We want our own digital micro servo, the position-holding kind that moves a control surface on a model plane or a joint on a small robot. We sell online and expect about 100,000 a year at a middle price. Cost matters, but a return hurts more than a slightly dearer part. These come back for stripped gears, slop at the arm and leads pulled off. So keep free play at the arm under 1.5 degrees, and let it survive a stalled surface, a tug on the lead and a 1 m drop in its pouch. A customer should be able to change stripped gears with a small screwdriver.

It's the 12 g class: 14 g at most with arm, lead and plug. At 6 V it needs 0.255 N m at stall and 60 degrees in 0.16 s, a third of that torque held steadily, and at least 150 degrees of travel. On 4.8 V it may be weaker. It may draw 1 A at most, takes 1 to 2 ms pulses at 50 Hz, and uses the usual three-way receiver plug at 2.54 mm pitch. Expect damp outdoor air and dust, but no dunking.

It drops into the standard 23.2 x 12.4 mm cut-out, which has a relief for the lead at one end, and is held by two 2 mm screws 28.2 mm apart. Stay within 16 mm below the mounting face, 32 mm overall with the arm on, and 13.5 mm wide apart from the arm, as bays sit side by side. People own spare arms, so the output is the 21-tooth, 4.9 mm spline. Our arm takes 0.8 mm wire, at 7.5 mm radius or closer and out to at least 11.5 mm. The maker is a small-parts moulding and machining works. Its everyday moulding scatter is 0.09 mm, it can't cut the very finest gear teeth, and it has nobody to hand-fit parts.

## Design

**What the torque and speed demand**

60 degrees in 0.16 s is 375 deg/s, or 62.5 rpm. The body must pass a 12.4 mm slot, so I take a flat brushed motor of 8 x 10 x 10.8 mm: 17,000 rpm free, 1.85 mN m and 0.7 A at stall on 6 V.

- Speed allows at most 17,000 / 62.5 = 272:1.
- With about 90 % per mesh, five meshes pass 59 %, and bridge and lead pass 96 %. Torque then needs at least 0.255 / (0.00185 x 0.59 x 0.96) = 243:1.

I aim between the two. At stall a pushrod in the innermost hole, 6.5 mm out, pulls 0.255 / 0.0065 = 39 N sideways on the output. The motor then turns 6 x 0.7 = 4.2 W into heat.

**Main choices**

| Question | Chosen | Alternative | Why it loses |
|---|---|---|---|
| Reduction | five meshes, 259:1 | four meshes | Going straight from the motor to the middle pin at module 0.2 gives about 4.7 x 3.36 x 3.07 x 3.1 = 150:1. Even with one mesh's loss saved, 219:1 is needed |
| Middle of the case | aluminium sleeve, about 2 g | filled nylon, about 1 g | It saves a gram we can spare, but hardly conducts the motor's heat |
| Gears | moulded plastic | cut metal | Stronger, but most of the teeth are too fine for the maker to cut, with four compound gears in every servo |
| Output support | ball bearing | plain hole in the cover | Its wear under the pushrod's side load appears directly as slop |
| Position sensing | potentiometer under the output | potentiometer on its own gear | That gear's backlash would enter the reading |

**Five meshes on few axes**

The motor stands at one end and the output 12 mm away. Between them are a 1.2 mm middle pin and a 1.0 mm short pin. The second and fourth gears share the middle pin. The third runs loose on the potentiometer's 1.4 mm shaft, under the output gear. The first gear's wheel passes 0.2 mm above the second's, which lets it sit close to the motor.

| Mesh | Teeth | Module | Face |
|---|---|---|---|
| Motor to first | 10:21 | 0.2 | 0.9 |
| First to second | 15:58 | 0.15 | 0.9 |
| Second to third | 14:47 | 0.2 | 1.2 |
| Third to fourth | 15:46 | 0.2 | 2.0 |
| Fourth to output | 10:31 | 0.3 | 4.0 |

The last three meshes carry the most torque and get wider faces, and the last also gets the largest module. The last two meshes use a 25 degree pressure angle for stouter roots. On the output wheel the tooth force is 255 / 4.65 = 55 N. With a form factor of 0.55, the root bears 55 / (4.0 x 0.3 x 0.55) = 83 MPa, against about 110 for damp filled nylon. That is thin, and it is why these gears carry glass. A 3.5 mm face would bear 95. The fourth gear's wheel takes 255 / (3.1 x 0.9 x 4.6) = 19.9 N. On a 1.6 mm face that would make 113 MPa, over the limit; 2.0 mm brings it to 90. The second gear's pinion takes 19.9 x 4.6 / (3.07 x 0.9 x 4.7) = 7 N. On a 0.9 mm face that would make 71 MPa, against about 65 for acetal; 1.2 mm brings it to 53.

Everyday scatter of 0.09 mm would ruin teeth this small. Each compound gear therefore takes its teeth and bore from one mould half, and the output gear its teeth, bearing seat and spline. Core pins must hold bores to 0.01 mm, and cavities must hold teeth and pin centres to 0.02 mm. With nobody to hand-fit parts, the press and slip fits of 0.01 to 0.05 mm need the same care. That the maker can hold this isn't shown: trial shots must be measured before release, and if they fail, a specialist must mould these pieces.

**Holding the output straight**

The arm pulls 4.9 mm above the middle of the 5 x 8 x 2 mm bearing, so the output needs a second support. The potentiometer's shaft enters a socket in its foot. A flat keys the two together, and two crush ribs take up the play. A push on the arm goes through the shaft's collar and the potentiometer's body to ledges in the sleeve, not to the wiper.

A lug on the output gear meets two posts in the top cover 90 degrees either side of neutral. At stall it bears 56 N on 0.74 mm², or 76 MPa. The controller stays 5 degrees short of each stop, leaving 170 degrees of use.

**A case in three layers**

The sleeve is 22.8 x 12.0 x 10.3 mm and leaves 0.1 mm at the motor's end flat, so heat has a short way out. A moulded deck closes its top and fixes motor, potentiometer and both pins in one piece. The top cover catches the pins' upper ends in funnelled sockets. Four 1.2 x 17 mm screws from below clamp all three layers.

| Piece | Material | Process, and what it asks |
|---|---|---|
| Middle case | aluminium 6063-T6 | Extruded, sawn, milled, anodised; one section, worked from the ends |
| Top cover, bottom cover, gear deck | PA6-GF30 | Moulded; 0.8 mm general walls, 1 degree draft on the covers |
| Motor pinion | brass C360 | Parted from drawn pinion rod; the same teeth all along |
| First gear | PA6 | Moulded; gates sunk in wells |
| Second gear | acetal | Moulded the same way |
| Third, fourth and output gear | PA6-GF30 | Moulded the same way |
| Horn | PA6 | Moulded; splined core from below |
| Control board | FR4 | Etched, placed, reflowed |

At 100,000 a year, moulds suit every plastic piece. Motor, potentiometer, bearing, hardened pins, screws and plugged lead are bought.

**Board and lead without loose wires**

The 20.6 x 10 mm board lies under the motor. Two motor tags and three potentiometer legs solder straight through it. It carries the controller, a 1.8 A bridge and a 3.3 V regulator. The three 1.0 mm cores leave through a notch 0.8 mm high, which squeezes them by a fifth, so a tug meets the case before the solder.

**Putting it together, and gear changes**

1. Press the potentiometer into the deck and lower both into the sleeve.
2. Press the pinion onto the motor, then fit the motor from below. Solder on the board with its lead.
3. Push in the pins, then fit the second, first, third and fourth gears, greased.
4. Press the bearing onto the output gear and set that on the shaft.
5. Close the top cover. Two pointed pegs guide it before the pins reach their sockets.
6. Fit the bottom cover and four screws, then the horn and its screw.

For a gear change, the horn screw and four case screws come out, the horn and top cover come off, and every plastic gear lifts out upwards. Motor and potentiometer are soldered in, so they are not customer spares.

**Against the brief**

| Target | Verdict |
|---|---|
| 0.255 N m at 6 V | Motor and gears give 0.27 by calculation, efficiency to be tested (if the gears pass under 55.4 %, a stronger motor is needed); gear teeth and the potentiometer's shaft stay within their limits in every arm position |
| 60 degrees in 0.16 s | To be tested: 17,000 / 259 rpm is 394 deg/s free, or 0.152 s, which leaves only 0.008 s for friction and starting up. Both must be worked out too; if they take longer, the ratio must come down towards 243:1 |
| A third of stall held | To be tested; a third of the current makes a ninth of the heat, 0.47 W |
| 150 degrees of travel | Met: 170 |
| 4.8 V | Met by calculation: about 0.22 N m |
| 1 A at most | Met at stall: 0.7 A motor plus 5 mA logic. A hard reversal would briefly draw nearly 2 x 0.7 = 1.4 A, so the controller's program, which isn't in the model yet, must short the motor until it slows to a third of its free speed, and only then reverse it. That draws 0.7 x 1.33 = 0.93 A, at some cost in response; to be tested |
| Pulses, plug | Plug met; pulses depend on the controller's program, to be tested |
| 14 g | Met: 12.5 g |
| Cut-out and screws | Met: 0.2 mm free all round; slotted holes at 28.2; the lead leaves at one end, into the relief |
| 16 below, 32 overall, 13.5 wide | Met: 14.0, 29.9 and 12.0 mm |
| Spline; wire holes | Met: 21 teeth at 4.9; 1.0 mm holes from 6.5 to 13.1 mm |
| Free play under 1.5 degrees | To be tested; estimated 1.3. The drawn backlash makes about 0.5 of it; the shares of scatter and bearing play must be added up before release |
| Survives a stall | To be tested; by calculation the filled nylon teeth bear at most 90 of 110 MPa, the acetal ones 53 of 65, and the potentiometer's shaft 1,100 of 1,400 |
| Lead tug, 1 m drop | To be tested |
| Gear change by screwdriver | Met: the spare output gear is sold with its bearing pressed on |
| Damp and dust | To be tested; there are no seals, so the board needs a protective lacquer, which the model still lacks |
| Middle price | Not costed; moulds and bought parts must be priced first |

The last three meshes are one weak spot. There is no clutch, and a stall starts at full current, so repeated stalls or a blow on the arm can strip them. I do without a clutch to stay light and keep the gears replaceable, so wide faces must carry the load; they leave 32 - 29.9 = 2.1 mm of free height. Whether they can stays open: the tooth sums leave out fatigue and impact, which have to be calculated, and any shortfall must be met with wider faces within that height. A lasting stall at full current could heat the case enough to burn. After 1 s the program must therefore cut it to a third of the current until the arm gets where it was sent or is sent back, which leaves full torque for short pulls only; this too is still to be added. Movement alone must not end the cut: at a third of the current, a load of 1 / (3 x 0.59 x 0.59) = 96 % of stall already pushes the arm back, and full current would return each time. The second is the 1.4 mm potentiometer shaft. Pushrod pull and tooth force add up when the loaded arm points over the motor. With the rod in the innermost hole, stall then puts (39 x 4.9 + 55 x 3.2) / 5.0 = 73 N on the shaft, 4.1 mm above its support. That is 73 x 4.1 / 0.27, or about 1,100 MPa, more than ordinary cold-drawn steel bears. With the loaded arm on the other side the two forces partly cancel. The shaft is therefore hardened to about 50 HRC, to bear some 1,400 MPa, which makes the potentiometer a special order.

design.py (build123d, millimetres) builds the pieces and their assembly, and ends with product, the parts list, where each made piece names the folder of its shop programs. Its other words: bodies: what moves as one, the first standing still; joins: how the copies of a body hold; joints: a tree, each at 0 in the pose drawn; stops: copies that meet at the end of a range; couples: gears, screws, belts and cables; cables: drawn only; order: each copy with the way it comes from, and how far; show: about six seconds of the product at work; yearly: how many are made in a year; spec: the ratings, loads, sizes and flows of such a product; drives: what moves each axis; tools: tool points with their payload. Part 1 of 2:

FILE: design.py
"""Digital micro servo, 12 g class: 0.255 N m and 60 degrees in 0.16 s at 6 V, through five spur meshes of 259:1."""

import math

from build123d import *


# Case
LENGTH, WIDTH, CORNER_R = 22.8, 12, 0.7
BOTTOM_H, CASE_H = 3.7, 10.3
DECK_Z = BOTTOM_H + CASE_H
DRAFT = 1
WALL = 0.8  # moulded walls, floor and deck
LEAD_IN, EDGE_BREAK = 0.3, 0.1
EDGE_R, ROOT_R, BLEND_R = 0.2, 0.3, 0.5
CASE_WALL, CASE_CHAMFER = 0.8, 0.15
ROOM_W, ROOM_L, ROOM_R = WIDTH - 2 * CASE_WALL, LENGTH - 2 * CASE_WALL, 2.15  # the sleeve's hollow, milled to size
REAR_BAY_Y = ROOM_L / 2 - ROOM_R
WAIST_W, RIB_R = 8, 0.5  # two ribs in the sleeve cradle the motor and carry the deck
SEAT_FROM = -2.7  # from here to the lead end the ribs are milled down for the deck
POT_POCKET_PLAY = 0.05  # the potentiometer stands on ledges in a pocket of the ribs, and the deck holds it down
SCREW_X, SCREW_Y, SCREW_CHANNEL_D = 4.6, 10, 1.6  # the screws pass through extruded channels in the corners
SCREW_D, SCREW_L, SCREW_THREAD_L, SCREW_PITCH = 1.2, 17, 5, 0.4
SCREW_HEAD_D, SCREW_HEAD_H, CROSS_W = 2.2, 0.55, 0.3
SCREW_CLEAR_D, PILOT_D, PILOT_DEPTH, SCREW_BOSS_D = 1.4, 1.05, 4.2, 2.4

# Tooth forms: pressure angle; then, as shares of the module, the room under the tips in the wheel's roots and in the pinion's,
# and the backlash, which all comes off the pinion. The fast pinions' round roots lie deeper, to clear the corners of the wheels' broad tips.
LIGHT_FORM, FINE_FORM, HEAVY_FORM = (20, 0.2, 0.3, 0.12), (20, 0.2, 0.35, 0.12), (25, 0.15, 0.15, 0.1)
TIP_LAND = 0.25  # of the module: teeth that would be more pointed are topped

# Gear train: module, teeth of the pinion and of the wheel, shift of the pinion and of the wheel, tooth form
MESH_1 = (0.2, 10, 21, 0.3, -0.3, LIGHT_FORM)
MESH_2 = (0.15, 15, 58, 0.4, -0.4, FINE_FORM)
MESH_3 = (0.2, 14, 47, 0.45, -0.2, LIGHT_FORM)
MESH_4 = (0.2, 15, 46, 0.35, -0.1, HEAVY_FORM)
MESH_5 = (0.3, 10, 31, 0.25, -0.25, HEAVY_FORM)
# Each plastic gear takes its teeth and its bore from one mould half. Core pins hold the bores to 0.01, and cavities hold teeth and
# pin centres to 0.02; with that and all plays against it, each mesh keeps a contact ratio over 1. The train runs in silicone grease.


def centres(mesh):
    module, pinion, wheel, pinion_shift, wheel_shift, _ = mesh
    return module * ((pinion + wheel) / 2 + pinion_shift + wheel_shift)


def tip_radius(module, teeth, shift):
    return module * (teeth / 2 + 1 + shift)


# Axes, all along z
OUTPUT_Y = 5.5
MIDDLE_Y = OUTPUT_Y - centres(MESH_5)
MOTOR_Y = -6.5
MOTOR_SPAN = MIDDLE_Y - MOTOR_Y
FIRST_ANGLE = math.acos((centres(MESH_1) ** 2 + MOTOR_SPAN**2 - centres(MESH_2) ** 2) / (2 * centres(MESH_1) * MOTOR_SPAN))
OUTPUT_AT, MIDDLE_AT, MOTOR_AT = (0, OUTPUT_Y), (0, MIDDLE_Y), (0, MOTOR_Y)
FIRST_AT = (-centres(MESH_1) * math.sin(FIRST_ANGLE), MOTOR_Y + centres(MESH_1) * math.cos(FIRST_ANGLE))
TRAVEL = 90  # each way from neutral

# Heights above the deck, and face widths. Each loose gear is drawn resting on its thrust face, and can lift by TOP_FLOAT.
END_FLOAT, TOP_FLOAT, WHEEL_GAP = 0.05, 0.1, 0.2
RUNNING_PLAY, FAST_PLAY, SLIP = 0.02, 0.03, 0.01  # on the diameter; the two fast gears run freer, as their play hardly reaches the horn
THRUST_H, THRUST_D = 0.2, 2
FACE_1, FACE_2, FACE_3, FACE_4, FACE_5 = 0.9, 0.9, 1.2, 2, 4
SECOND_Z = THRUST_H
THIRD_Z = SECOND_Z + FACE_2 + WHEEL_GAP
FOURTH_Z = THIRD_Z + FACE_3 + WHEEL_GAP
OUTPUT_Z = FOURTH_Z + FACE_4 + WHEEL_GAP
FIRST_TOP = SECOND_Z + FACE_2 + WHEEL_GAP + FACE_1
FOURTH_TOP = OUTPUT_Z + FACE_5 + TOP_FLOAT
PINION_L, PINION_BORE = 2, 0.99
RELIEF_D, RELIEF_L = 1.05, 0.8  # guides the pinion onto the shaft and shortens the press
DISH_D, DISH_HUB_D, DISH_DEPTH = 8.2, 3.9, 0.15  # shallow dish in the fourth wheel
GATES, WELL_D, WELL_DEPTH = 3, 1, 0.3  # each pin gate breaks off in a well, below the gear's face
FIRST_WELL_D, FIRST_GATE_R, WHEEL_GATE_R, OUTPUT_GATE_R = 0.8, 1.15, 2.6, 3.35
SHORT_PIN_D, SHORT_PIN_L, MIDDLE_PIN_D, MIDDLE_PIN_L = 1, 6.5, 1.2, 13.2
SHORT_PIN_Z, MIDDLE_PIN_Z = -WALL, -2.4  # size for size in the deck, and shut in by the top cover's sockets
PRESS, POT_PRESS, HORN_PRESS = 0.03, 0.05, 0.04  # on the diameter, to take up play only (shoulders, flats and the horn's screw hold)

# Output: MR85 ball bearing, and a 21-tooth micro servo spline with its bore for a 2 mm thread-forming screw
BEARING_BORE, BEARING_D, BEARING_W = 5, 8, 2
INNER_RING_D, OUTER_RING_BORE, SHIELD_D, SHIELD_RECESS, SHIELD_GROOVE = 5.8, 7.3, 6.7, 0.1, 0.25
BEARING_Z = 9.1
SPLINE_D, SPLINE_ROOT_D, SPLINE_TEETH, SPLINE_L = 4.9, 4.4, 21, 3.1
SPLINE_TOP, SPLINE_LEAD_IN = 14.5, 0.45
HORN_PILOT_D, HORN_PILOT_DEPTH = 1.7, 4.9
GROOVE_D, GROOVE_HUB_D, GROOVE_DEPTH = 6, 3.8, 2.1  # cored ring under the output gear
SOCKET_ROUND_L, KEY_RIB_D, KEY_RIB_PITCH, KEY_RIB_L, KEY_CRUSH = 1.9, 0.3, 0.7, 1, 0.04  # the potentiometer shaft's socket
LUG_HALF_ANGLE, LUG_INNER_R, LUG_OUTER_R, POST_ANGLE = 18, 4.1, 4.95, 35  # stop lug and its posts

# Top cover, heights above the deck
ROOF_H, ROOF_T = 6.4, 1
TURRET_D, TURRET_H, TURRET_ROOM_D, TURRET_ROOF_T = 11.55, 10.6, 10.45, 0.6
TURRET_CEILING = TURRET_H - TURRET_ROOF_T
LUG_TOP = TURRET_CEILING - TOP_FLOAT
RING_D, RING_H, RING_HOLE_D = 9.4, 11.7, 6.8
BOSS_D, BOSS_ROOM_D, STEP_D = 6.3, 4.6, 3.4
DIMPLE_D, DIMPLE_DEPTH, DIMPLE_Y = 1.2, 0.3, 0.6
PIN_BOSS_D = 2.6
FUNNEL, FUNNEL_L, RIM_LEAD_IN = 0.3, 0.4, 0.15  # cones that find the pins and the bearing, and the rim's inner chamfer
TAB_SPAN, TAB_W, TAB_T, TAB_R = 31.4, 11.9, 1.3, 0.8
MOUNT_PITCH, MOUNT_D, MOUNT_SLOT = 28.2, 2.8, 2  # micro servo bay: cut-out 23.2 x 12.4, two 2 mm screws
GUSSET_W, GUSSET_H, GUSSET_TOE = 1.7, 5.85, 15

# Bottom cover
RECESS, RECESS_H = 2.8, 0.6
STEP_Z = RECESS_H + WALL
TONGUE_FROM_SCREW, TONGUE_H = 1.25, 0.9
CORE_D = 1  # a core of the lead
NOTCH_W, NOTCH_H = 3 * CORE_D + 0.1, 0.8 * CORE_D  # squeezes the lead by a fifth

# Deck
DECK_PLAY, DECK_RIB_H, DECK_RIB_W = 0.05, 3.2, 7.6
PEG_D, PEG_H, PEGS = 1.1, 0.9, [(-2.75, 9.95), (2.75, 9.95)]  # at the lead end, well under the third wheel
GUIDE_TIP_D, GUIDE_TIP_L, GUIDES = 0.4, 0.6, [(-4.55, -8.15), (2.75, -9.95)]  # pointed pegs at the motor end
GUIDE_H = 3.7  # tall enough to meet the top cover before the pins do
GLUE_HOLE_D = 1
GLUE_HOLES = [(-FIRST_AT[0], FIRST_AT[1]), (3.6, -7.2)]

# Motor, potentiometer and board
MOTOR_D, MOTOR_FLATS, MOTOR_L, MOTOR_SHAFT_D = 10, 8, 10.8, 1
BUSH_D, BUSH_H = 4, WALL
CAP_H, CAP_FOOT_D, CAP_FOOT_H = 1, 5, 0.2  # the plastic end cap keeps the can off the board, and its foot stands clear of the tracks
TAIL_D, TAIL_L, TAG_X, TAG_W, TAG_T, TAG_L = 3.4, 0.9, 3.6, 0.8, 0.3, 1.1
ARMATURE_D, ARMATURE_L, AIR_GAP, END_CAP_T, CAN_FACE_T = 6.2, 5.5, 0.2, 1.5, 0.6
ARMATURE_TOP, SLOT_W, SLOT_DEPTH, COMMUTATOR_D, MOTOR_SHAFT_L = 9.4, 0.8, 1.5, 2, 13.8
POT_D, POT_H, POT_FLAT, POT_COLLAR_D = 9.6, 4, 4.3, 2.6
POT_SPIGOT_D, POT_TOP = 8.4, 1  # its white top stands above the deck, and bears the shaft up to the third gear
POT_SHAFT_D, POT_SHAFT_FLAT, POT_SHAFT_TOP, POT_KEY_L = 1.4, 0.4, 8.3, 1.6
WIPER_D, WIPER_T, WIPER_ROOM = 7, 1.2, 0.2
POT_LEG_Y, POT_LEG_PITCH, POT_LEG_D = -3.6, 2.2, 0.5
BOARD_W, BOARD_L, BOARD_T, BOARD_FRONT_CUT, BOARD_REAR_CUT = 10, 20.6, 0.8, 2, 3.4
TAIL_HOLE_D, TAG_HOLE_D, LEG_HOLE_D = 3.8, 1, 0.7
LEAD_PAD_Y, LEAD_PAD_PITCH = 8.3, 1.2
MOTOR_Z = DECK_Z - WALL - MOTOR_L
POT_Z = DECK_Z - WALL - POT_H
POT_POCKET_D, LEDGE_DEPTH = POT_D + POT_POCKET_PLAY, WALL + POT_H
BOARD_Z = MOTOR_Z - BOARD_T  # the board hangs on its five solder joints, clear of the bottom cover's steps
TAGS = [(-TAG_X, MOTOR_Y), (TAG_X, MOTOR_Y)]
POT_LEGS = [(k * POT_LEG_PITCH, OUTPUT_Y + POT_LEG_Y) for k in (-1, 0, 1)]

# Horn, pushed onto the spline
HORN_LONG, HORN_SHORT, ARM_W, ARM_T, ARM_ROOT_R = 29.6, 25.4, 4, 1.8, 3.2
HUB_D, HORN_H, HORN_SOCKET_DEPTH = 7.2, 3.9, 2.5
HORN_HOLE_D, HORN_SINK_D, HORN_SINK_DEPTH = 2.2, 4, 0.7
HORN_SCREW_D, HORN_SCREW_L, HORN_SCREW_PITCH, HORN_HEAD_D, HORN_HEAD_H = 2, 5, 0.6, 3.5, 0.6  # packed loose and fitted for use
LINK_D, LINK_FROM, LINK_PITCH, LINKS_SHORT, LINKS_LONG = 1, 6.5, 2.2, 3, 4
HORN_ANGLE = 90 - 3 * 360 / SPLINE_TEETH
HORN_Z = DECK_Z + SPLINE_TOP - HORN_SOCKET_DEPTH

# Receiver plug, JR pattern: three sockets at 2.54 for 0.64 square pins
PLUG_W, PLUG_L, PLUG_T, PLUG_KEY, PLUG_PITCH, PLUG_Y = 7.9, 14, 2.6, 0.7, 2.54, 100
CRIMP_W, CRIMP_DEPTH, SOCKET_W, SOCKET_DEPTH, LATCH_L, LATCH_DEPTH = 1.6, 3, 0.9, 7, 4, 0.4

ON_FLOOR = (Align.CENTER, Align.CENTER, Align.MIN)
LEAN = math.tan(math.radians(DRAFT))


def polar(radius, degrees):
    return radius * math.cos(math.radians(degrees)), radius * math.sin(math.radians(degrees))


def heading(start, end):
    return math.degrees(math.atan2(end[1] - start[1], end[0] - start[0]))


def level(z):
    return Plane.XY.offset(z)


def screw_places():
    return GridLocations(2 * SCREW_X, 2 * SCREW_Y, 2, 2)


def teeth(module, count, shift, pressure_angle, clearance, thinning=0):
    """An involute spur gear's outline with round roots, one tooth on +x."""
    alpha = math.radians(pressure_angle)
    pitch_r = module * count / 2
    base_r, tip_r = pitch_r * math.cos(alpha), tip_radius(module, count, shift)
    root_r = tip_r - (2 + clearance) * module
    foot_r = max(base_r, root_r + 0.3 * module)
    thickness = module * (math.pi / 2 + 2 * shift * math.tan(alpha) - thinning)

    def half_angle(radius):
        roll = math.acos(min(base_r / radius, 1))
        return math.degrees(thickness / (2 * pitch_r) + math.tan(alpha) - alpha - math.tan(roll) + roll)

    while 2 * tip_r * math.radians(half_angle(tip_r)) < TIP_LAND * module:
        tip_r -= 0.01 * module
    flank = [(r, half_angle(r)) for r in (foot_r, (foot_r + tip_r) / 2, tip_r)]
    step = 360 / count
    with BuildSketch() as outline:
        with BuildLine():
            for k in range(count):
                rising = [polar(r, k * step - a) for r, a in flank]
                falling = [polar(r, k * step + a) for r, a in reversed(flank)]
                ThreePointArc(*rising)
                ThreePointArc(rising[-1], polar(tip_r, k * step), falling[0])
                ThreePointArc(*falling)
                ThreePointArc(falling[-1], polar(root_r, (k + 0.5) * step), polar(foot_r, (k + 1) * step - flank[0][1]))
        make_face()
    return outline.sketch


def pinion_of(mesh):
    module, count, _, shift, _, (pressure_angle, _, clearance, backlash) = mesh
    return teeth(module, count, shift, pressure_angle, clearance, backlash)


def wheel_of(mesh):
    module, _, count, _, shift, (pressure_angle, clearance, _, _) = mesh
    return teeth(module, count, shift, pressure_angle, clearance)


def wheel_radius(mesh):
    module, _, count, _, shift, _ = mesh
    return tip_radius(module, count, shift)


def serration(undersize=0):
    """The spline's outline, one tooth on +x."""
    step = 360 / SPLINE_TEETH
    tip_r, root_r = (SPLINE_D - undersize) / 2, (SPLINE_ROOT_D - undersize) / 2
    tooth = [(root_r, -0.4), (tip_r, -0.12), (tip_r, 0.12), (root_r, 0.4)]
    with BuildSketch() as outline:
        Polygon(*[polar(r, (k + part) * step) for k in range(SPLINE_TEETH) for r, part in tooth], align=None)
    return outline.sketch


def sector(inner_r, outer_r, start, end):
    with BuildSketch() as outline:
        with BuildLine():
            inner = CenterArc((0, 0), inner_r, start, end - start)
            outer = CenterArc((0, 0), outer_r, start, end - start)
            Line(inner @ 0, outer @ 0)
            Line(inner @ 1, outer @ 1)
        make_face()
    return outline.sketch


def flatted(diameter, flat):
    """A circle with a flat on its -y side, so far from the centre."""
    with BuildSketch() as outline:
        Circle(diameter / 2)
        with Locations((0, -flat)):
            Rectangle(diameter, diameter, align=(Align.CENTER, Align.MAX), mode=Mode.SUBTRACT)
    return outline.sketch


def case_room():
    """The sleeve's hollow: the motor's bay, the waist between the ribs, and a bay at the lead end."""
    with BuildSketch() as room:
        RectangleRounded(ROOM_W, ROOM_L, ROOM_R)
        with Locations((0, MOTOR_Y)):
            Rectangle(WIDTH, LENGTH, align=(Align.CENTER, Align.MIN), mode=Mode.SUBTRACT)
            Rectangle(WAIST_W, REAR_BAY_Y - MOTOR_Y, align=(Align.CENTER, Align.MIN))
        with BuildLine():
            cradle = CenterArc(MOTOR_AT, ROOM_W / 2, 0, 180)
            Line(cradle @ 0, cradle @ 1)
        make_face()
        with Locations((0, REAR_BAY_Y)):
            SlotOverall(ROOM_W, 2 * ROOM_R)
        fillet(room.vertices().filter_by_position(Axis.Y, MOTOR_Y + RIB_R, REAR_BAY_Y - RIB_R), RIB_R)
    return room.sketch


def deck_seat():
    """The milled pocket that takes the tops off the ribs."""
    with BuildSketch() as seat:
        with Locations((0, SEAT_FROM)):
            RectangleRounded(ROOM_W, ROOM_L / 2 - SEAT_FROM, ROOM_R, align=(Align.CENTER, Align.MIN))
    return seat.sketch


def screw_channels():
    with BuildSketch() as channels:
        with screw_places():
            Circle(SCREW_CHANNEL_D / 2)
    return channels.sketch


def make_middle_case():
    with BuildPart() as case:
        with BuildSketch():
            RectangleRounded(WIDTH, LENGTH, CORNER_R)
        extrude(amount=CASE_H)
        extrude(case_room(), amount=CASE_H, dir=(0, 0, 1), mode=Mode.SUBTRACT)
        with BuildSketch(level(CASE_H)):
            add(deck_seat())
        extrude(amount=-WALL, mode=Mode.SUBTRACT)
        with Locations((*OUTPUT_AT, CASE_H)):
            Hole(POT_POCKET_D / 2, LEDGE_DEPTH)
        ends = case.faces().sort_by(Axis.Z)
        chamfer(ends[0].edges() + ends[-1].edges(), CASE_CHAMFER)
        extrude(screw_channels(), amount=CASE_H, dir=(0, 0, 1), mode=Mode.SUBTRACT)
    return case.part


def tabs():
    """Both mounting tabs: a wedge at each end, pocketed between its two gussets."""
    with BuildPart() as ears:
        with BuildSketch():
            RectangleRounded(TAB_W, TAB_SPAN, TAB_R)
        extrude(amount=GUSSET_H, taper=DRAFT)
        with BuildSketch(Plane.YZ):
            Polygon((LENGTH / 2, GUSSET_H), (GUSSET_TOE, TAB_T), (TAB_SPAN, TAB_T), (TAB_SPAN, GUSSET_H), align=None)
            mirror(about=Plane.YZ)
        extrude(amount=WIDTH, both=True, mode=Mode.SUBTRACT)
        with BuildPart(mode=Mode.SUBTRACT) as pockets:
            wall_y = LENGTH / 2 - LEAN * ROOF_H
            with BuildSketch(level(ROOF_H)):
                with GridLocations(0, 2 * wall_y + WIDTH, 1, 2):
                    RectangleRounded(TAB_W - 2 * GUSSET_W, WIDTH, BLEND_R)
            extrude(amount=TAB_T - ROOF_H, taper=DRAFT)
            fillet(pockets.edges().group_by(Axis.Z)[0], ROOT_R)
        with BuildSketch():
            with GridLocations(0, MOUNT_PITCH, 1, 2):
                Circle(MOUNT_D / 2)
            with GridLocations(0, TAB_SPAN, 1, 2):
                Rectangle(MOUNT_SLOT, TAB_SPAN - MOUNT_PITCH)
        extrude(amount=ROOF_H, mode=Mode.SUBTRACT)
    return ears.part


def make_top_cover():
    ceiling = ROOF_H - ROOF_T
    with BuildPart() as cover:
        with BuildSketch():
            RectangleRounded(WIDTH, LENGTH, CORNER_R)
        extrude(amount=ROOF_H, taper=DRAFT)
        fillet(cover.edges().group_by(Axis.Z)[-1], EDGE_R)

        # Slotted tabs with their gussets
        add(tabs())

        # Turret with the boss over the middle pin, and the ring and step on top of them
        with BuildSketch(level(ROOF_H - EDGE_R)) as turret:
            with Locations(OUTPUT_AT):
                Circle(TURRET_D / 2)
            with Locations(MIDDLE_AT):
                Circle(BOSS_D / 2)
            for side in (-1, 1):
                fillet(turret.vertices().sort_by_distance((side * BOSS_D / 2, OUTPUT_Y - RING_D / 2))[0], BLEND_R)
        extrude(amount=TURRET_H - ROOF_H + EDGE_R, taper=DRAFT)
        fillet(cover.edges().group_by(Axis.Z)[-1], EDGE_R)
        with BuildSketch(level(TURRET_H)) as ring:
            with Locations(OUTPUT_AT):
                Circle(RING_D / 2)
            SlotCenterPoint((0, (MIDDLE_Y + OUTPUT_Y) / 2), MIDDLE_AT, STEP_D)
            fillet(ring.vertices().filter_by_position(Axis.Y, DIMPLE_Y, OUTPUT_Y - 1), BLEND_R)
        extrude(amount=RING_H - TURRET_H, taper=DRAFT)
        fillet(cover.edges().group_by(Axis.Z)[-1], EDGE_R)
        with Locations((0, DIMPLE_Y, RING_H)):
            Hole(DIMPLE_D / 2, DIMPLE_DEPTH)

        # Gear room with its screw bosses
        with BuildPart(mode=Mode.SUBTRACT) as room:
            with BuildSketch():
                RectangleRounded(WIDTH - 2 * WALL, LENGTH - 2 * WALL, BLEND_R)
            extrude(amount=ceiling, taper=DRAFT)
            fillet(room.edges().group_by(Axis.Z)[-1], ROOT_R)
        with screw_places():
            Cone(SCREW_BOSS_D / 2, SCREW_BOSS_D / 2 + LEAN * ceiling, ceiling, align=ON_FLOOR)
        first_room = 2 * (wheel_radius(MESH_1) + WHEEL_GAP + LEAN * FOURTH_Z)
        for at, diameter, height in ((OUTPUT_AT, TURRET_ROOM_D, TURRET_CEILING), (MIDDLE_AT, BOSS_ROOM_D, TURRET_CEILING), (FIRST_AT, first_room, FOURTH_Z + TOP_FLOAT)):
            with Locations(at):
                Cone(diameter / 2, diameter / 2 - LEAN * height, height, align=ON_FLOOR, mode=Mode.SUBTRACT)
                Cone(diameter / 2 + RIM_LEAD_IN, diameter / 2 - RIM_LEAD_IN, 2 * LEAD_IN, align=ON_FLOOR, mode=Mode.SUBTRACT)
        with screw_places():
            Cylinder(PILOT_D / 2, PILOT_DEPTH, align=ON_FLOOR, mode=Mode.SUBTRACT)
            Cone(PILOT_D / 2 + EDGE_R, PILOT_D / 2, LEAD_IN, align=ON_FLOOR, mode=Mode.SUBTRACT)

        # Bearing seat, a slip fit, which runs on down the two stop posts
        seat_r, stop = (BEARING_D + SLIP) / 2, TRAVEL + LUG_HALF_ANGLE
        with Locations((*OUTPUT_AT, TURRET_CEILING)):
            Cone(seat_r + RIM_LEAD_IN, seat_r, EDGE_R, align=ON_FLOOR, mode=Mode.SUBTRACT)
        with BuildSketch(level(FOURTH_TOP)):
            with Locations(OUTPUT_AT):
                add(sector(RING_HOLE_D / 2, TURRET_ROOM_D / 2, 90 + stop, 90 + stop + POST_ANGLE))
                add(sector(RING_HOLE_D / 2, TURRET_ROOM_D / 2, 90 - stop - POST_ANGLE, 90 - stop))
        extrude(amount=TURRET_CEILING + LEAD_IN - FOURTH_TOP)
        with Locations((*OUTPUT_AT, FOURTH_TOP)):
            Cylinder(seat_r, BEARING_Z + BEARING_W - FOURTH_TOP, align=ON_FLOOR, mode=Mode.SUBTRACT)
            Cone(seat_r + FUNNEL, seat_r, FUNNEL_L, align=ON_FLOOR, mode=Mode.SUBTRACT)
            Cylinder(RING_HOLE_D / 2, RING_H - FOURTH_TOP, align=ON_FLOOR, mode=Mode.SUBTRACT)

        # Pin sockets, each with a funnel; a half boss comes down beside the fourth wheel and keeps the first gear on
        sockets = ((MIDDLE_AT, MIDDLE_PIN_D + SLIP, FOURTH_TOP + TOP_FLOAT, TURRET_CEILING, MIDDLE_PIN_Z + MIDDLE_PIN_L), (FIRST_AT, SHORT_PIN_D + SLIP, OUTPUT_Z + TOP_FLOAT, ceiling, SHORT_PIN_Z + SHORT_PIN_L))
        for at, bore, mouth, root, _ in sockets:
            with Locations((*at, mouth)):
                Cylinder(PIN_BOSS_D / 2, root - mouth, align=ON_FLOOR)
                Cone(bore / 2 + FUNNEL, bore / 2, FUNNEL_L, align=ON_FLOOR, mode=Mode.SUBTRACT)
        with BuildSketch(level(ceiling)):
            with Locations(FIRST_AT):
                add(flatted(PIN_BOSS_D, 0), rotation=heading(FIRST_AT, MIDDLE_AT) + 90)
        extrude(amount=FIRST_TOP + WHEEL_GAP - END_FLOAT - ceiling)
        with Locations((*FIRST_AT, FIRST_TOP + WHEEL_GAP - END_FLOAT)):
            Cone((SHORT_PIN_D + SLIP) / 2 + FUNNEL, (SHORT_PIN_D + SLIP) / 2, 2 * FUNNEL_L, align=ON_FLOOR, mode=Mode.SUBTRACT)
        for at, bore, _, _, pin_top in sockets:
            with Locations(at):
                Cylinder(bore / 2, pin_top + TOP_FLOAT, align=ON_FLOOR, mode=Mode.SUBTRACT)
    return cover.part


def lead_notch():
    with BuildPart() as notch:
        with BuildSketch(Plane.XZ.offset(-LENGTH / 2)):
            with Locations((0, BOTTOM_H)):
                Rectangle(NOTCH_W, NOTCH_H, align=(Align.CENTER, Align.MAX))
        extrude(amount=WALL + EDGE_BREAK)
        fillet(notch.edges().filter_by(Axis.Y).group_by(Axis.Z)[0], ROOT_R)
    return notch.part


def tongue_bands():
    """Two ribs that lie across the corners of the lead end."""
    with BuildSketch() as bands:
        for side in (-1, 1):
            with Locations(Location((side * SCREW_X, SCREW_Y), -side * 45) * Pos(0, -TONGUE_FROM_SCREW)):
                Rectangle(WIDTH, WALL)
    return bands.sketch


def make_bottom_cover():
    recess_r = RECESS - (WIDTH / 2 - SCREW_X)
    with BuildPart() as cover:
        with BuildSketch(level(BOTTOM_H)):
            RectangleRounded(WIDTH, LENGTH, CORNER_R)
        extrude(amount=-BOTTOM_H, taper=DRAFT)
        fillet(cover.edges().group_by(Axis.Z)[0], EDGE_R)
        with BuildPart(mode=Mode.SUBTRACT) as room:
            with BuildSketch(level(BOTTOM_H)):
                RectangleRounded(WIDTH - 2 * WALL, LENGTH - 2 * WALL, BLEND_R)
            extrude(amount=WALL - BOTTOM_H, taper=DRAFT)
            fillet(room.edges().group_by(Axis.Z)[0], ROOT_R)

        # Steps over the corner recesses back the board and the motor
        with BuildSketch(level(WALL)):
            with GridLocations(WIDTH, LENGTH, 2, 2):
                RectangleRounded(2 * (RECESS + WALL), 2 * (RECESS + WALL), recess_r + WALL)
            Rectangle(WIDTH - WALL, LENGTH - WALL, mode=Mode.INTERSECT)
        extrude(amount=STEP_Z - WALL)

        # Corner ribs, which end in tongues that locate the cover in the sleeve
        with BuildSketch(level(WALL)):
            add(tongue_bands())
            Rectangle(WIDTH - WALL, LENGTH - WALL, mode=Mode.INTERSECT)
        extrude(amount=BOTTOM_H - WALL)
        with BuildSketch(level(BOTTOM_H)) as tongues:
            add(tongue_bands())
            with Locations((0, REAR_BAY_Y)):
                SlotOverall(ROOM_W - 2 * DECK_PLAY, 2 * (ROOM_R - DECK_PLAY), mode=Mode.INTERSECT)
            fillet(tongues.vertices(), ROOT_R)
        extrude(amount=TONGUE_H)
        chamfer(cover.edges().group_by(Axis.Z)[-1], EDGE_R)

        # Recesses for the screw heads, their holes, which run on up the walls to the rim, and the notch that pinches the lead
        with BuildSketch():
            with GridLocations(WIDTH, LENGTH, 2, 2):
                RectangleRounded(2 * RECESS, 2 * RECESS, recess_r)
        extrude(amount=RECESS_H, mode=Mode.SUBTRACT)
        with screw_places():
            Cylinder(SCREW_CLEAR_D / 2, BOTTOM_H, align=ON_FLOOR, mode=Mode.SUBTRACT)
        add(lead_notch(), mode=Mode.SUBTRACT)
    return cover.part


def make_gear_deck():
    with BuildPart() as deck:
        with BuildSketch(level(-WALL)):
            add(case_room())
            add(deck_seat())
            offset(amount=-DECK_PLAY)
            add(screw_channels(), mode=Mode.SUBTRACT)
        extrude(amount=WALL)

        # One rib bears on the motor's flat, the other keys the potentiometer
        with BuildSketch(level(-WALL)):
            for y in (MOTOR_Y + MOTOR_FLATS / 2 + DECK_PLAY + WALL / 2, OUTPUT_Y - POT_FLAT - DECK_PLAY - WALL / 2):
                with Locations((0, y)):
                    RectangleRounded(DECK_RIB_W, WALL, ROOT_R)
            with Locations(MIDDLE_AT):
                Circle(MIDDLE_PIN_D / 2 + WALL)
        extrude(amount=WALL - DECK_RIB_H)

        # Thrust collars under the gears, and pegs that locate the top cover
        with Locations(MIDDLE_AT, FIRST_AT):
            Cylinder(THRUST_D / 2, THRUST_H, align=ON_FLOOR)
        with Locations(*PEGS):
            Cylinder(PEG_D / 2, PEG_H, align=ON_FLOOR)
        chamfer(deck.edges().group_by(Axis.Z)[-1], EDGE_R)
        with Locations(*GUIDES):
            Cylinder(PEG_D / 2, GUIDE_H - GUIDE_TIP_L, align=ON_FLOOR)
            with Locations((0, 0, GUIDE_H - GUIDE_TIP_L)):
                Cone(PEG_D / 2, GUIDE_TIP_D / 2, GUIDE_TIP_L, align=ON_FLOOR)

        # Seats, entered from below, and pin holes, entered from above
        for at, diameter in ((MOTOR_AT, BUSH_D - PRESS), (OUTPUT_AT, POT_SPIGOT_D - POT_PRESS)):
            with Locations((*at, -WALL)):
                Cylinder(diameter / 2, WALL, align=ON_FLOOR, mode=Mode.SUBTRACT)
                Cone(diameter / 2 + EDGE_BREAK, diameter / 2, EDGE_BREAK, align=ON_FLOOR, mode=Mode.SUBTRACT)
        for at, diameter, foot in ((MIDDLE_AT, MIDDLE_PIN_D, MIDDLE_PIN_Z), (FIRST_AT, SHORT_PIN_D, SHORT_PIN_Z)):
            with Locations((*at, THRUST_H)):
                CounterSinkHole(diameter / 2, diameter / 2 + EDGE_BREAK, THRUST_H - foot, 60)
        with Locations(*GLUE_HOLES):
            Hole(GLUE_HOLE_D / 2, WALL)
    return deck.part


def gate_wells(ring_r, z, diameter=WELL_D):
    """Wells for the pin gates, in the face at z."""
    with BuildPart() as wells:
        with BuildSketch(level(z)):
            with PolarLocations(ring_r, GATES):
                Circle(diameter / 2)
        extrude(amount=WELL_DEPTH, both=True)
    return wells.part


def compound_gear(lower, step, upper, height, bore, wells):
    """Two gears in one moulding: the lower one up to the step, the upper one from there, on a running bore."""
    with BuildPart() as gear:
        extrude(lower, amount=step, dir=(0, 0, 1))
        with BuildSketch(level(step)):
            add(upper)
        extrude(amount=height - step)
        Cylinder(bore / 2, height, align=ON_FLOOR, mode=Mode.SUBTRACT)
        Cone(bore / 2 + EDGE_BREAK, bore / 2, LEAD_IN, align=ON_FLOOR, mode=Mode.SUBTRACT)
        add(wells, mode=Mode.SUBTRACT)
    return gear.part


def make_first_gear():
    height = FIRST_TOP - SECOND_Z
    return compound_gear(pinion_of(MESH_2), height - FACE_1, wheel_of(MESH_1), height, SHORT_PIN_D + FAST_PLAY, gate_wells(FIRST_GATE_R, height, FIRST_WELL_D))


def make_second_gear():
    return compound_gear(wheel_of(MESH_2), FACE_2, pinion_of(MESH_3), FOURTH_Z - SECOND_Z, MIDDLE_PIN_D + FAST_PLAY, gate_wells(WHEEL_GATE_R, 0))


def make_third_gear():
    return compound_gear(wheel_of(MESH_3), FACE_3, pinion_of(MESH_4), OUTPUT_Z - TOP_FLOAT - THIRD_Z, POT_SHAFT_D + RUNNING_PLAY, gate_wells(WHEEL_GATE_R, 0))


def make_fourth_gear():
    with BuildPart() as gear:
        add(compound_gear(wheel_of(MESH_4), FACE_4, pinion_of(MESH_5), FOURTH_TOP - FOURTH_Z, MIDDLE_PIN_D + RUNNING_PLAY, gate_wells(WHEEL_GATE_R, 0)))
        with BuildSketch(level(FACE_4)):
            Circle(DISH_D / 2)
            Circle(DISH_HUB_D / 2, mode=Mode.SUBTRACT)
        extrude(amount=-DISH_DEPTH, mode=Mode.SUBTRACT)
    return gear.part


def make_output_gear():
    shoulder, top = BEARING_Z - OUTPUT_Z, SPLINE_TOP - OUTPUT_Z
    lug = sector(LUG_INNER_R, LUG_OUTER_R, 90 - LUG_HALF_ANGLE, 90 + LUG_HALF_ANGLE)
    with BuildPart() as gear:
        with BuildSketch():
            add(wheel_of(MESH_5), rotation=90)
        extrude(amount=FACE_5)
        extrude(lug, amount=LUG_TOP - OUTPUT_Z, dir=(0, 0, 1))

        # Shoulder, bearing seat and spline
        Cylinder(INNER_RING_D / 2, shoulder, align=ON_FLOOR)
        Cylinder((BEARING_BORE + PRESS) / 2, top - SPLINE_L - LEAD_IN, align=ON_FLOOR)
        with Locations((0, 0, top - SPLINE_L - LEAD_IN)):
            Cone((BEARING_BORE + PRESS) / 2, (SPLINE_D + PRESS) / 2, LEAD_IN, align=ON_FLOOR)
        with BuildSketch(level(top - SPLINE_L)):
            add(serration(), rotation=90)
        extrude(amount=SPLINE_L)
        with BuildSketch(Plane.XZ):
            edge = SPLINE_ROOT_D / 2 - EDGE_BREAK
            Polygon((edge, top), (edge + SPLINE_LEAD_IN, top - SPLINE_LEAD_IN), (edge + SPLINE_LEAD_IN, top), align=None)
        revolve(axis=Axis.Z, mode=Mode.SUBTRACT)
        with Locations((0, 0, top)):
            CounterSinkHole(HORN_PILOT_D / 2, HORN_HOLE_D / 2, HORN_PILOT_DEPTH, 90)

        # Cored ring and gate wells
        with BuildPart(mode=Mode.SUBTRACT) as groove:
            Cone(GROOVE_D / 2, GROOVE_D / 2 - LEAN * GROOVE_DEPTH, GROOVE_DEPTH, align=ON_FLOOR)
            Cone(GROOVE_HUB_D / 2, GROOVE_HUB_D / 2 + LEAN * GROOVE_DEPTH, GROOVE_DEPTH, align=ON_FLOOR, mode=Mode.SUBTRACT)
            fillet(groove.edges().group_by(Axis.Z)[-1], BLEND_R)
        add(gate_wells(OUTPUT_GATE_R, 0), mode=Mode.SUBTRACT)

        # The potentiometer's shaft slips in and stands on the socket's end. The round mouth takes the side load,
        # and two crush ribs on the flat behind it take up the key's play
        socket_r, depth = (POT_SHAFT_D + SLIP) / 2, POT_SHAFT_TOP - OUTPUT_Z
        extrude(flatted(2 * socket_r, POT_SHAFT_FLAT + SLIP), amount=depth, dir=(0, 0, 1), mode=Mode.SUBTRACT)
        Cylinder(socket_r, SOCKET_ROUND_L, align=ON_FLOOR, mode=Mode.SUBTRACT)
        Cone(socket_r + EDGE_BREAK, socket_r, EDGE_R, align=ON_FLOOR, mode=Mode.SUBTRACT)
        with Locations((0, 0, SOCKET_ROUND_L)):
            Cone(socket_r, POT_SHAFT_FLAT - EDGE_BREAK, FUNNEL_L, align=ON_FLOOR, mode=Mode.SUBTRACT)
        with BuildSketch(level(depth)):
            with Locations((0, KEY_CRUSH - POT_SHAFT_FLAT - KEY_RIB_D / 2)):
                with GridLocations(KEY_RIB_PITCH, 0, 2, 1):
                    Circle(KEY_RIB_D / 2)
        extrude(amount=-KEY_RIB_L)
    return gear.part


def make_motor_pinion():
    with BuildPart() as pinion:
        extrude(pinion_of(MESH_1), amount=PINION_L, dir=(0, 0, 1))
        Cylinder(PINION_BORE / 2, PINION_L, align=ON_FLOOR, mode=Mode.SUBTRACT)
        Cylinder(RELIEF_D / 2, RELIEF_L, align=ON_FLOOR, mode=Mode.SUBTRACT)
    return pinion.part


def make_horn():
    with BuildPart() as horn:
        with BuildSketch(level(HORN_H - ARM_T)) as cross:
            SlotOverall(HORN_SHORT, ARM_W)
            SlotOverall(HORN_LONG, ARM_W, rotation=90)
            fillet(cross.vertices().sort_by_distance((0, 0, 0))[:4], ARM_ROOT_R)
        extrude(amount=ARM_T)
        fillet(horn.edges().group_by(Axis.Z)[-1], ROOT_R)
        Cone(HUB_D / 2 - LEAN * (HORN_H - ARM_T), HUB_D / 2, HORN_H - ARM_T, align=ON_FLOOR)
        fillet(horn.edges().group_by(Axis.Z)[0], EDGE_R)

        # Splined socket, screw seat and link holes
        extrude(serration(HORN_PRESS), amount=HORN_SOCKET_DEPTH, dir=(0, 0, 1), mode=Mode.SUBTRACT)
        Cone(SPLINE_D / 2 + EDGE_BREAK, SPLINE_ROOT_D / 2 - EDGE_BREAK, SPLINE_LEAD_IN, align=ON_FLOOR, mode=Mode.SUBTRACT)
        with Locations((0, 0, HORN_H)):
            CounterBoreHole(HORN_HOLE_D / 2, HORN_SINK_D / 2, HORN_SINK_DEPTH)
        for start, count in ((0, LINKS_SHORT), (90, LINKS_LONG)):
            for k in range(count):
                with PolarLocations(LINK_FROM + k * LINK_PITCH, 2, start):
                    Hole(LINK_D / 2)
    return horn.part


def board_outline():
    x, y = BOARD_W / 2, BOARD_L / 2
    right = [(x - BOARD_FRONT_CUT, -y), (x, BOARD_FRONT_CUT - y), (x, y - BOARD_REAR_CUT), (x - BOARD_REAR_CUT, y)]
    return right + [(-u, v) for u, v in reversed(right)]


def make_control_board():
    with BuildPart() as board:
        with BuildSketch():
            Polygon(*board_outline(), align=None)
        extrude(amount=BOARD_T)
        for places, diameter in (([MOTOR_AT], TAIL_HOLE_D), (TAGS, TAG_HOLE_D), (POT_LEGS, LEG_HOLE_D)):
            with Locations(*places):
                Hole(diameter / 2)
    return board.part


def motor_section():
    with BuildSketch() as section:
        Circle(MOTOR_D / 2)
        Rectangle(MOTOR_D, MOTOR_FLATS, mode=Mode.INTERSECT)
    return section.sketch


def make_motor_can():
    """Steel can with its magnets."""
    with BuildPart() as can:
        with BuildSketch(level(CAP_H)):
            add(motor_section())
        extrude(amount=MOTOR_L - CAP_H)
        fillet(can.edges().group_by(Axis.Z)[-1], ROOT_R)
        Cylinder(ARMATURE_D / 2 + AIR_GAP, MOTOR_L - CAN_FACE_T, align=ON_FLOOR, mode=Mode.SUBTRACT)
        with Locations((0, 0, MOTOR_L)):
            Hole((MOTOR_SHAFT_D + RUNNING_PLAY) / 2, MOTOR_L)
    return can.part


def make_motor_end_cap():
    """Plastic cap with the brushes and their solder tags. The open tail lets an anvil back the shaft while the pinion is pressed on."""
    with BuildPart() as cap:
        with BuildSketch(level(CAP_FOOT_H)):
            add(motor_section())
        extrude(amount=CAP_H - CAP_FOOT_H)
        with Locations((0, 0, CAP_H)):
            Cylinder(ARMATURE_D / 2 + AIR_GAP, END_CAP_T - CAP_H, align=ON_FLOOR)
        Cylinder(CAP_FOOT_D / 2, CAP_FOOT_H, align=ON_FLOOR)
        with BuildSketch():
            Circle(TAIL_D / 2)
        extrude(amount=-TAIL_L)
        with BuildSketch(level(CAP_FOOT_H)):
            with GridLocations(2 * TAG_X, 0, 2, 1):
                Rectangle(TAG_T, TAG_W)
        extrude(amount=-TAG_L - CAP_FOOT_H)
        with Locations((0, 0, END_CAP_T)):
            Hole((MOTOR_SHAFT_D + RUNNING_PLAY) / 2, END_CAP_T + TAIL_L)
    return cap.part


def make_motor_bush():
    with BuildPart() as bush:
        Cylinder(BUSH_D / 2, BUSH_H, align=ON_FLOOR)
        chamfer(bush.edges().group_by(Axis.Z)[-1], EDGE_BREAK)
        Hole((MOTOR_SHAFT_D + RUNNING_PLAY) / 2)
    return bush.part


def make_motor_rotor():
    """Shaft, commutator and three-pole armature."""
    room = MOTOR_L - END_CAP_T - CAN_FACE_T
    with BuildPart() as rotor:
        Cylinder(MOTOR_SHAFT_D / 2, MOTOR_SHAFT_L, align=ON_FLOOR)
        chamfer(rotor.edges().group_by(Axis.Z)[-1], EDGE_BREAK)
        with Locations((0, 0, END_CAP_T + END_FLOAT)):
            Cylinder(COMMUTATOR_D / 2, room - 2 * END_FLOAT, align=ON_FLOOR)
        with BuildSketch(level(ARMATURE_TOP)):
            Circle(ARMATURE_D / 2)
            with PolarLocations(ARMATURE_D / 2, 3):
                Rectangle(2 * SLOT_DEPTH, SLOT_W, mode=Mode.SUBTRACT)
        extrude(amount=-ARMATURE_L)
    return rotor.part


def make_potentiometer_body():
    deck = POT_H + WALL
    with BuildPart() as body:
        extrude(flatted(POT_D, POT_FLAT), amount=POT_H, dir=(0, 0, 1))
        chamfer(body.edges().group_by(Axis.Z)[0], EDGE_R)
        Cylinder(POT_SPIGOT_D / 2, deck + POT_TOP, align=ON_FLOOR)
        chamfer(body.edges().group_by(Axis.Z)[-1], EDGE_R)
        with Locations((0, MIDDLE_Y - OUTPUT_Y, deck)):
            Cylinder(wheel_radius(MESH_2) + WHEEL_GAP, POT_TOP, align=ON_FLOOR, mode=Mode.SUBTRACT)  # room for the second wheel
        with BuildSketch():
            with Locations((0, POT_LEG_Y)):
                with GridLocations(POT_LEG_PITCH, 0, len(POT_LEGS), 1):
                    Circle(POT_LEG_D / 2)
        extrude(amount=MOTOR_Z - TAG_L - POT_Z)
        with Locations((0, 0, POT_H / 2)):
            Cylinder(WIPER_D / 2 + WIPER_ROOM, WIPER_T + 2 * WIPER_ROOM, mode=Mode.SUBTRACT)
        Hole((POT_SHAFT_D + RUNNING_PLAY) / 2)
    return body.part


def make_potentiometer_shaft():
    deck = POT_H + WALL
    key_from = deck + POT_SHAFT_TOP - POT_KEY_L
    with BuildPart() as shaft:
        Cylinder(POT_SHAFT_D / 2, key_from, align=ON_FLOOR)
        with BuildSketch(level(key_from)):
            add(flatted(POT_SHAFT_D, POT_SHAFT_FLAT))
        extrude(amount=POT_KEY_L)
        chamfer(shaft.edges().group_by(Axis.Z)[-1], LEAD_IN / 2)
        with Locations((0, 0, POT_H / 2)):
            Cylinder(WIPER_D / 2, WIPER_T)

        # The third gear runs loose on this collar. A push on the horn sets the collar on the body, and the wiper stays free
        with Locations((0, 0, deck + POT_TOP + END_FLOAT)):
            Cylinder(POT_COLLAR_D / 2, THIRD_Z - POT_TOP - END_FLOAT, align=ON_FLOOR)
    return shaft.part


def make_bearing_inner_ring():
    with BuildPart() as ring:
        Cylinder(INNER_RING_D / 2, BEARING_W, align=ON_FLOOR)
        Hole(BEARING_BORE / 2)
        chamfer(ring.edges().filter_by(GeomType.CIRCLE).group_by(SortBy.RADIUS)[0], EDGE_BREAK)
    return ring.part


def make_bearing_outer_ring():
    with BuildPart() as ring:
        Cylinder(BEARING_D / 2, BEARING_W, align=ON_FLOOR)
        chamfer(ring.edges().filter_by(GeomType.CIRCLE), EDGE_BREAK)
        Hole(INNER_RING_D / 2 + RUNNING_PLAY)
        with Locations((0, 0, 0), (0, 0, BEARING_W)):
            Cylinder(OUTER_RING_BORE / 2, 2 * SHIELD_RECESS, mode=Mode.SUBTRACT)
        with BuildSketch(level(0), level(BEARING_W)):
            Circle(OUTER_RING_BORE / 2)
            Circle(SHIELD_D / 2, mode=Mode.SUBTRACT)
        extrude(amount=SHIELD_GROOVE, both=True, mode=Mode.SUBTRACT)
    return ring.part


def dowel(diameter, length):
    with BuildPart() as pin:
        Cylinder(diameter / 2, length, align=ON_FLOOR)
        chamfer(pin.edges().filter_by(GeomType.CIRCLE), diameter / 10)
    return pin.part


def make_short_pin():
    return dowel(SHORT_PIN_D, SHORT_PIN_L)


def make_middle_pin():
    return dowel(MIDDLE_PIN_D, MIDDLE_PIN_L)


def micro_screw(diameter, length, head_d, head_h):
    """A low pan head, with a cross recess that tapers to half its span."""
    with BuildPart() as screw:
        Cylinder(head_d / 2, head_h, align=ON_FLOOR)
        fillet(screw.edges().group_by(Axis.Z)[-1], EDGE_R)
        with BuildSketch():
            Circle(diameter / 2)
        extrude(amount=-length)
        chamfer(screw.edges().group_by(Axis.Z)[0], EDGE_R)
        for plane in (Plane.XZ, Plane.YZ):
            with BuildSketch(plane):
                Polygon((-diameter / 4, 0), (diameter / 4, 0), (diameter / 2, head_h), (-diameter / 2, head_h), align=None)
            extrude(amount=CROSS_W / 2, both=True, mode=Mode.SUBTRACT)
    return screw.part


def make_case_screw():
    return micro_screw(SCREW_D, SCREW_L, SCREW_HEAD_D, SCREW_HEAD_H)


def make_horn_screw():
    return micro_screw(HORN_SCREW_D, HORN_SCREW_L, HORN_HEAD_D, HORN_HEAD_H)


def make_plug():
    """The wires enter at y = 0; two bevelled edges key it in the receiver."""
    with BuildPart() as plug:
        Box(PLUG_W, PLUG_L, PLUG_T, align=(Align.CENTER, Align.MIN, Align.MIN))
        chamfer(plug.edges().filter_by(Axis.Y).group_by(Axis.Z)[0], PLUG_KEY)
        with GridLocations(PLUG_PITCH, 0, 3, 1):
            with Locations((0, 0, PLUG_T / 2)):
                Box(CRIMP_W, 2 * CRIMP_DEPTH, CRIMP_W, mode=Mode.SUBTRACT)
            with Locations((0, PLUG_L, PLUG_T / 2)):
                Box(SOCKET_W, 2 * SOCKET_DEPTH, SOCKET_W, mode=Mode.SUBTRACT)
            with Locations((0, PLUG_L / 2, PLUG_T)):
                Box(CRIMP_W, LATCH_L, 2 * LATCH_DEPTH, mode=Mode.SUBTRACT)
    return plug.part


def in_mesh(mesh, wheel_at, wheel_turn, pinion_at):
    """How far the pinion is turned when its teeth stand in the wheel's gaps."""
    _, pinion, wheel, *_ = mesh
    line = heading(wheel_at, pinion_at)
    return (line + 180 + (180 - (wheel_turn - line) * wheel) / pinion) % 360

FOURTH_TURN = in_mesh(MESH_5, OUTPUT_AT, 90, MIDDLE_AT)
THIRD_TURN = in_mesh(MESH_4, MIDDLE_AT, FOURTH_TURN, OUTPUT_AT)
SECOND_TURN = in_mesh(MESH_3, OUTPUT_AT, THIRD_TURN, MIDDLE_AT)
FIRST_TURN = in_mesh(MESH_2, MIDDLE_AT, SECOND_TURN, FIRST_AT)
MOTOR_TURN = in_mesh(MESH_1, FIRST_AT, FIRST_TURN, MOTOR_AT)

if __name__ == "__main__":
    case_screw = make_case_screw()
    assembly = Compound(children=[
        Location((0, 0, BOTTOM_H)) * make_middle_case(),  # Middle case-1
        Location((0, 0, DECK_Z)) * make_top_cover(),  # Top cover-1
        Location((0, 0, 0)) * make_bottom_cover(),  # Bottom cover-1
        Location((0, 0, DECK_Z)) * make_gear_deck(),  # Gear deck-1
        Location((0, 0, BOARD_Z)) * make_control_board(),  # Control board-1
        Location((*MOTOR_AT, MOTOR_Z)) * make_motor_can(),  # Motor can-1
        Location((*MOTOR_AT, MOTOR_Z)) * make_motor_end_cap(),  # Motor end cap-1
        Location((*MOTOR_AT, MOTOR_Z + MOTOR_L)) * make_motor_bush(),  # Motor bush-1
        Location((*MOTOR_AT, MOTOR_Z)) * make_motor_rotor(),  # Motor rotor-1
        Location((*MOTOR_AT, DECK_Z + FIRST_TOP - PINION_L), MOTOR_TURN) * make_motor_pinion(),  # Motor pinion-1
        Location((*OUTPUT_AT, POT_Z)) * make_potentiometer_body(),  # Potentiometer body-1
        Location((*OUTPUT_AT, POT_Z)) * make_potentiometer_shaft(),  # Potentiometer shaft-1
        Location((*FIRST_AT, DECK_Z + SHORT_PIN_Z)) * make_short_pin(),  # Short pin-1
        Location((*MIDDLE_AT, DECK_Z + MIDDLE_PIN_Z)) * make_middle_pin(),  # Middle pin-1
        Location((*FIRST_AT, DECK_Z + SECOND_Z), FIRST_TURN) * make_first_gear(),  # First gear-1
        Location((*MIDDLE_AT, DECK_Z + SECOND_Z), SECOND_TURN) * make_second_gear(),  # Second gear-1
        Location((*OUTPUT_AT, DECK_Z + THIRD_Z), THIRD_TURN) * make_third_gear(),  # Third gear-1
        Location((*MIDDLE_AT, DECK_Z + FOURTH_Z), FOURTH_TURN) * make_fourth_gear(),  # Fourth gear-1
        Location((*OUTPUT_AT, DECK_Z + OUTPUT_Z)) * make_output_gear(),  # Output gear-1
        Location((*OUTPUT_AT, DECK_Z + BEARING_Z)) * make_bearing_inner_ring(),  # Bearing inner ring-1
        Location((*OUTPUT_AT, DECK_Z + BEARING_Z)) * make_bearing_outer_ring(),  # Bearing outer ring-1
        Location((*OUTPUT_AT, HORN_Z), HORN_ANGLE) * make_horn(),  # Horn-1
        Location((*OUTPUT_AT, HORN_Z + HORN_H - HORN_SINK_DEPTH)) * make_horn_screw(),  # Horn screw-1
        *[place * Location((0, 0, RECESS_H), (180, 0, 0)) * case_screw for place in screw_places()],  # Case screw
        Location((0, PLUG_Y, 0)) * make_plug(),  # Plug-1
    ])

MOTOR = f"brushed DC servo motor, flat can {MOTOR_FLATS} x {MOTOR_D} x {MOTOR_L}, 6 V, 17000 rpm, 1.85 mN m and 0.7 A at stall"
POTENTIOMETER = f"servo potentiometer 5 kohm, 220 degrees, {POT_SHAFT_D} mm flatted shaft of steel hardened to 50 HRC, made to order"
BEARING = "ball bearing MR85, 5 x 8 x 2"
MICRO_SCREW = "cross-recess micro pan head thread-forming screw"
SCREWS = [f"Case screw-{k}" for k in (1, 2, 3, 4)]
UP, DOWN = [0, 0, 1], [0, 0, -1]
STALL_TORQUE, SPEED = 0.255, 375
LINK_R = LINK_FROM + (LINKS_SHORT - 1) * LINK_PITCH
LINK_AT = [polar(LINK_R, HORN_ANGLE)[0], OUTPUT_Y + polar(LINK_R, HORN_ANGLE)[1], HORN_Z + HORN_H - ARM_T / 2]
# The lead's middle core: x, y, z, and how far the ribbon is rolled there
LEAD_PATH = [(0, 21, 3.2, 0), (-0.5, 28, 4, 10), (-0.8, 35, 4.6, 20), (-0.7, 42, 3.9, 25), (0.1, 51, 1.8, 25), (0.4, 59, 1, 25), (0.6, 67, 1, 25), (-0.2, 77, 0.9, 20), (0, 90, 0.9, 0)]


def hinge(name, at, z):
    return {"name": name, "type": "hinge", "on": "case", "moves": name, "at": [*at, DECK_Z + z], "axis": UP}


def geared(follows, drive, mesh, pinion, wheel):
    return {"follows": follows, "drive": drive, "ratio": -mesh[2] / mesh[1], "between": [pinion, wheel]}


def core(k, finish):
    """One core of the flat lead, from its pad through the notch to its socket in the plug."""
    along = [0, 1, 0]
    notch_z = BOTTOM_H - NOTCH_H / 2
    through = [["case", [k * LEAD_PAD_PITCH, LEAD_PAD_Y - CORE_D, BOARD_Z + BOARD_T + CORE_D / 2], along]]
    through += [["case", [k * CORE_D, y, notch_z], along] for y in (LENGTH / 2 - WALL, LENGTH / 2 + 1)]
    for before, (x, y, z, roll), after in zip([(0, LENGTH / 2, notch_z), *LEAD_PATH], LEAD_PATH, [*LEAD_PATH[1:], (0, PLUG_Y, PLUG_T / 2)]):
        across, up = polar(k * CORE_D, roll)
        through.append(["case", [x + across, y, z + up], [after[i] - before[i] for i in range(3)]])
    through.append(["case", [k * PLUG_PITCH, PLUG_Y + CRIMP_DEPTH - CORE_D / 2, PLUG_T / 2], along])
    return {"d": CORE_D, "finish": finish, "through": through}


product = {
    "name": "Digital micro servo",
    "yearly": 100000,
    "pieces": {
        "Middle case": {"folder": "middle_case", "material": "aluminium 6063-T6", "finish": "#0a78d2 anodised aluminium"},
        "Top cover": {"folder": "top_cover", "material": "PA6-GF30", "finish": "black plastic"},
        "Bottom cover": {"folder": "bottom_cover", "material": "PA6-GF30", "finish": "black plastic"},
        "Gear deck": {"folder": "gear_deck", "material": "PA6-GF30", "finish": "black plastic"},
        "Control board": {"folder": "control_board", "material": "FR4", "finish": "green plastic"},
        "Motor pinion": {"folder": "motor_pinion", "material": "brass C360", "finish": "brass"},
        "First gear": {"folder": "first_gear", "material": "PA6", "finish": "#efeacb plastic"},
        "Second gear": {"folder": "second_gear", "material": "acetal (POM)", "finish": "#efeacb plastic"},
        "Third gear": {"folder": "third_gear", "material": "PA6-GF30", "finish": "black plastic"},
        "Fourth gear": {"folder": "fourth_gear", "material": "PA6-GF30", "finish": "black plastic"},
        "Output gear": {"folder": "output_gear", "material": "PA6-GF30", "finish": "black plastic"},
        "Horn": {"folder": "horn", "material": "PA6", "finish": "white plastic"},
        "Motor can": {"bought": MOTOR, "material": "steel", "finish": "zinc steel", "grams": 2.7},
        "Motor end cap": {"bought": MOTOR, "material": "PA6-GF30", "finish": "black plastic", "grams": 0.1},
        "Motor bush": {"bought": MOTOR, "material": "bronze", "finish": "brass", "grams": 0.08},
        "Motor rotor": {"bought": MOTOR, "material": "steel", "finish": "steel", "grams": 0.9},
        "Potentiometer body": {"bought": POTENTIOMETER, "material": "PBT-GF30", "finish": "white plastic", "grams": 0.55},
        "Potentiometer shaft": {"bought": POTENTIOMETER, "material": "steel", "finish": "steel", "grams": 0.16},
        "Bearing inner ring": {"bought": BEARING, "material": "steel", "finish": "steel", "grams": 0.1},
        "Bearing outer ring": {"bought": BEARING, "material": "steel", "finish": "steel", "grams": 0.18},
        "Short pin": {"bought": f"hardened and ground pin {SHORT_PIN_D} x {SHORT_PIN_L}, 60 HRC", "material": "bearing steel 100Cr6", "finish": "steel", "grams": 0.04},
        "Middle pin": {"bought": f"hardened and ground pin {MIDDLE_PIN_D} x {MIDDLE_PIN_L}, 60 HRC", "material": "bearing steel 100Cr6", "finish": "steel", "grams": 0.12},
        "Case screw": {"bought": f"{MICRO_SCREW} {SCREW_D} x {SCREW_L}", "material": "steel", "finish": "zinc steel", "grams": 0.15,
                       "threads": [{"male": True, "d": SCREW_D, "pitch": -SCREW_PITCH, "from": [0, 0, SCREW_THREAD_L - SCREW_L], "to": [0, 0, -SCREW_L]}]},
        "Horn screw": {"bought": f"{MICRO_SCREW} {HORN_SCREW_D} x {HORN_SCREW_L}", "material": "steel", "finish": "blackened steel", "grams": 0.14,
                       "threads": [{"male": True, "d": HORN_SCREW_D, "pitch": -HORN_SCREW_PITCH, "from": [0, 0, 0], "to": [0, 0, -HORN_SCREW_L]}]},
        "Plug": {"bought": "JR receiver plug, 3 way, 2.54 pitch, 3 A, crimped on a flat 28 AWG lead", "material": "PA6", "finish": "black plastic", "grams": 1.2},
    },
    "bodies": {
        "case": ["Middle case-1"],
        "output": ["Output gear-1", "Horn-1", "Horn screw-1", "Bearing inner ring-1", "Potentiometer shaft-1"],
        "fourth gear": ["Fourth gear-1"],
        "third gear": ["Third gear-1"],
        "second gear": ["Second gear-1"],
        "first gear": ["First gear-1"],
        "rotor": ["Motor rotor-1", "Motor pinion-1"],
    },
    "joins": [
        ["Motor pinion-1", "Motor rotor-1", "press"],
        ["Motor bush-1", "Gear deck-1", "press"],
        ["Motor can-1", "Middle case-1", "glue"],  # a spot of adhesive; the deck's rib takes the torque
        ["Potentiometer body-1", "Gear deck-1", "press"],
        ["Control board-1", "Motor end cap-1", "solder"],
        ["Control board-1", "Potentiometer body-1", "solder"],
        ["Bearing inner ring-1", "Output gear-1", "press"],
        ["Horn-1", "Output gear-1", "press"],
    ],
    "joints": [
        {**hinge("output", OUTPUT_AT, BEARING_Z), "range": [-TRAVEL, TRAVEL]},
        hinge("fourth gear", MIDDLE_AT, FOURTH_Z),
        hinge("third gear", OUTPUT_AT, THIRD_Z),
        hinge("second gear", MIDDLE_AT, SECOND_Z),
        hinge("first gear", FIRST_AT, SECOND_Z),
        hinge("rotor", MOTOR_AT, 0),
    ],
    "stops": [{"joint": "output", "at": end, "between": ["Output gear-1", "Top cover-1"]} for end in (-TRAVEL, TRAVEL)],
    "couples": [
        geared("fourth gear", "output", MESH_5, "Fourth gear-1", "Output gear-1"),
        geared("third gear", "fourth gear", MESH_4, "Third gear-1", "Fourth gear-1"),
        geared("second gear", "third gear", MESH_3, "Second gear-1", "Third gear-1"),
        geared("first gear", "second gear", MESH_2, "First gear-1", "Second gear-1"),
        geared("rotor", "first gear", MESH_1, "Motor pinion-1", "First gear-1"),
    ],
    # 1.85 mN m x 259 x 59 % in the gears x 96 % in bridge and lead is 0.27 N m, and 17000 rpm is 390 degrees a second.
    "drives": [{"joint": "output", "by": ["Motor can-1", "Motor rotor-1"], "rated": STALL_TORQUE / 3, "peak": STALL_TORQUE, "speed": SPEED, "brake": False}],
    "tools": [{"on": "Horn-1", "at": LINK_AT, "payload_kg": 2.4}],  # a pushrod's pull at stall (2.6 kg cm), which acts in the horn's plane
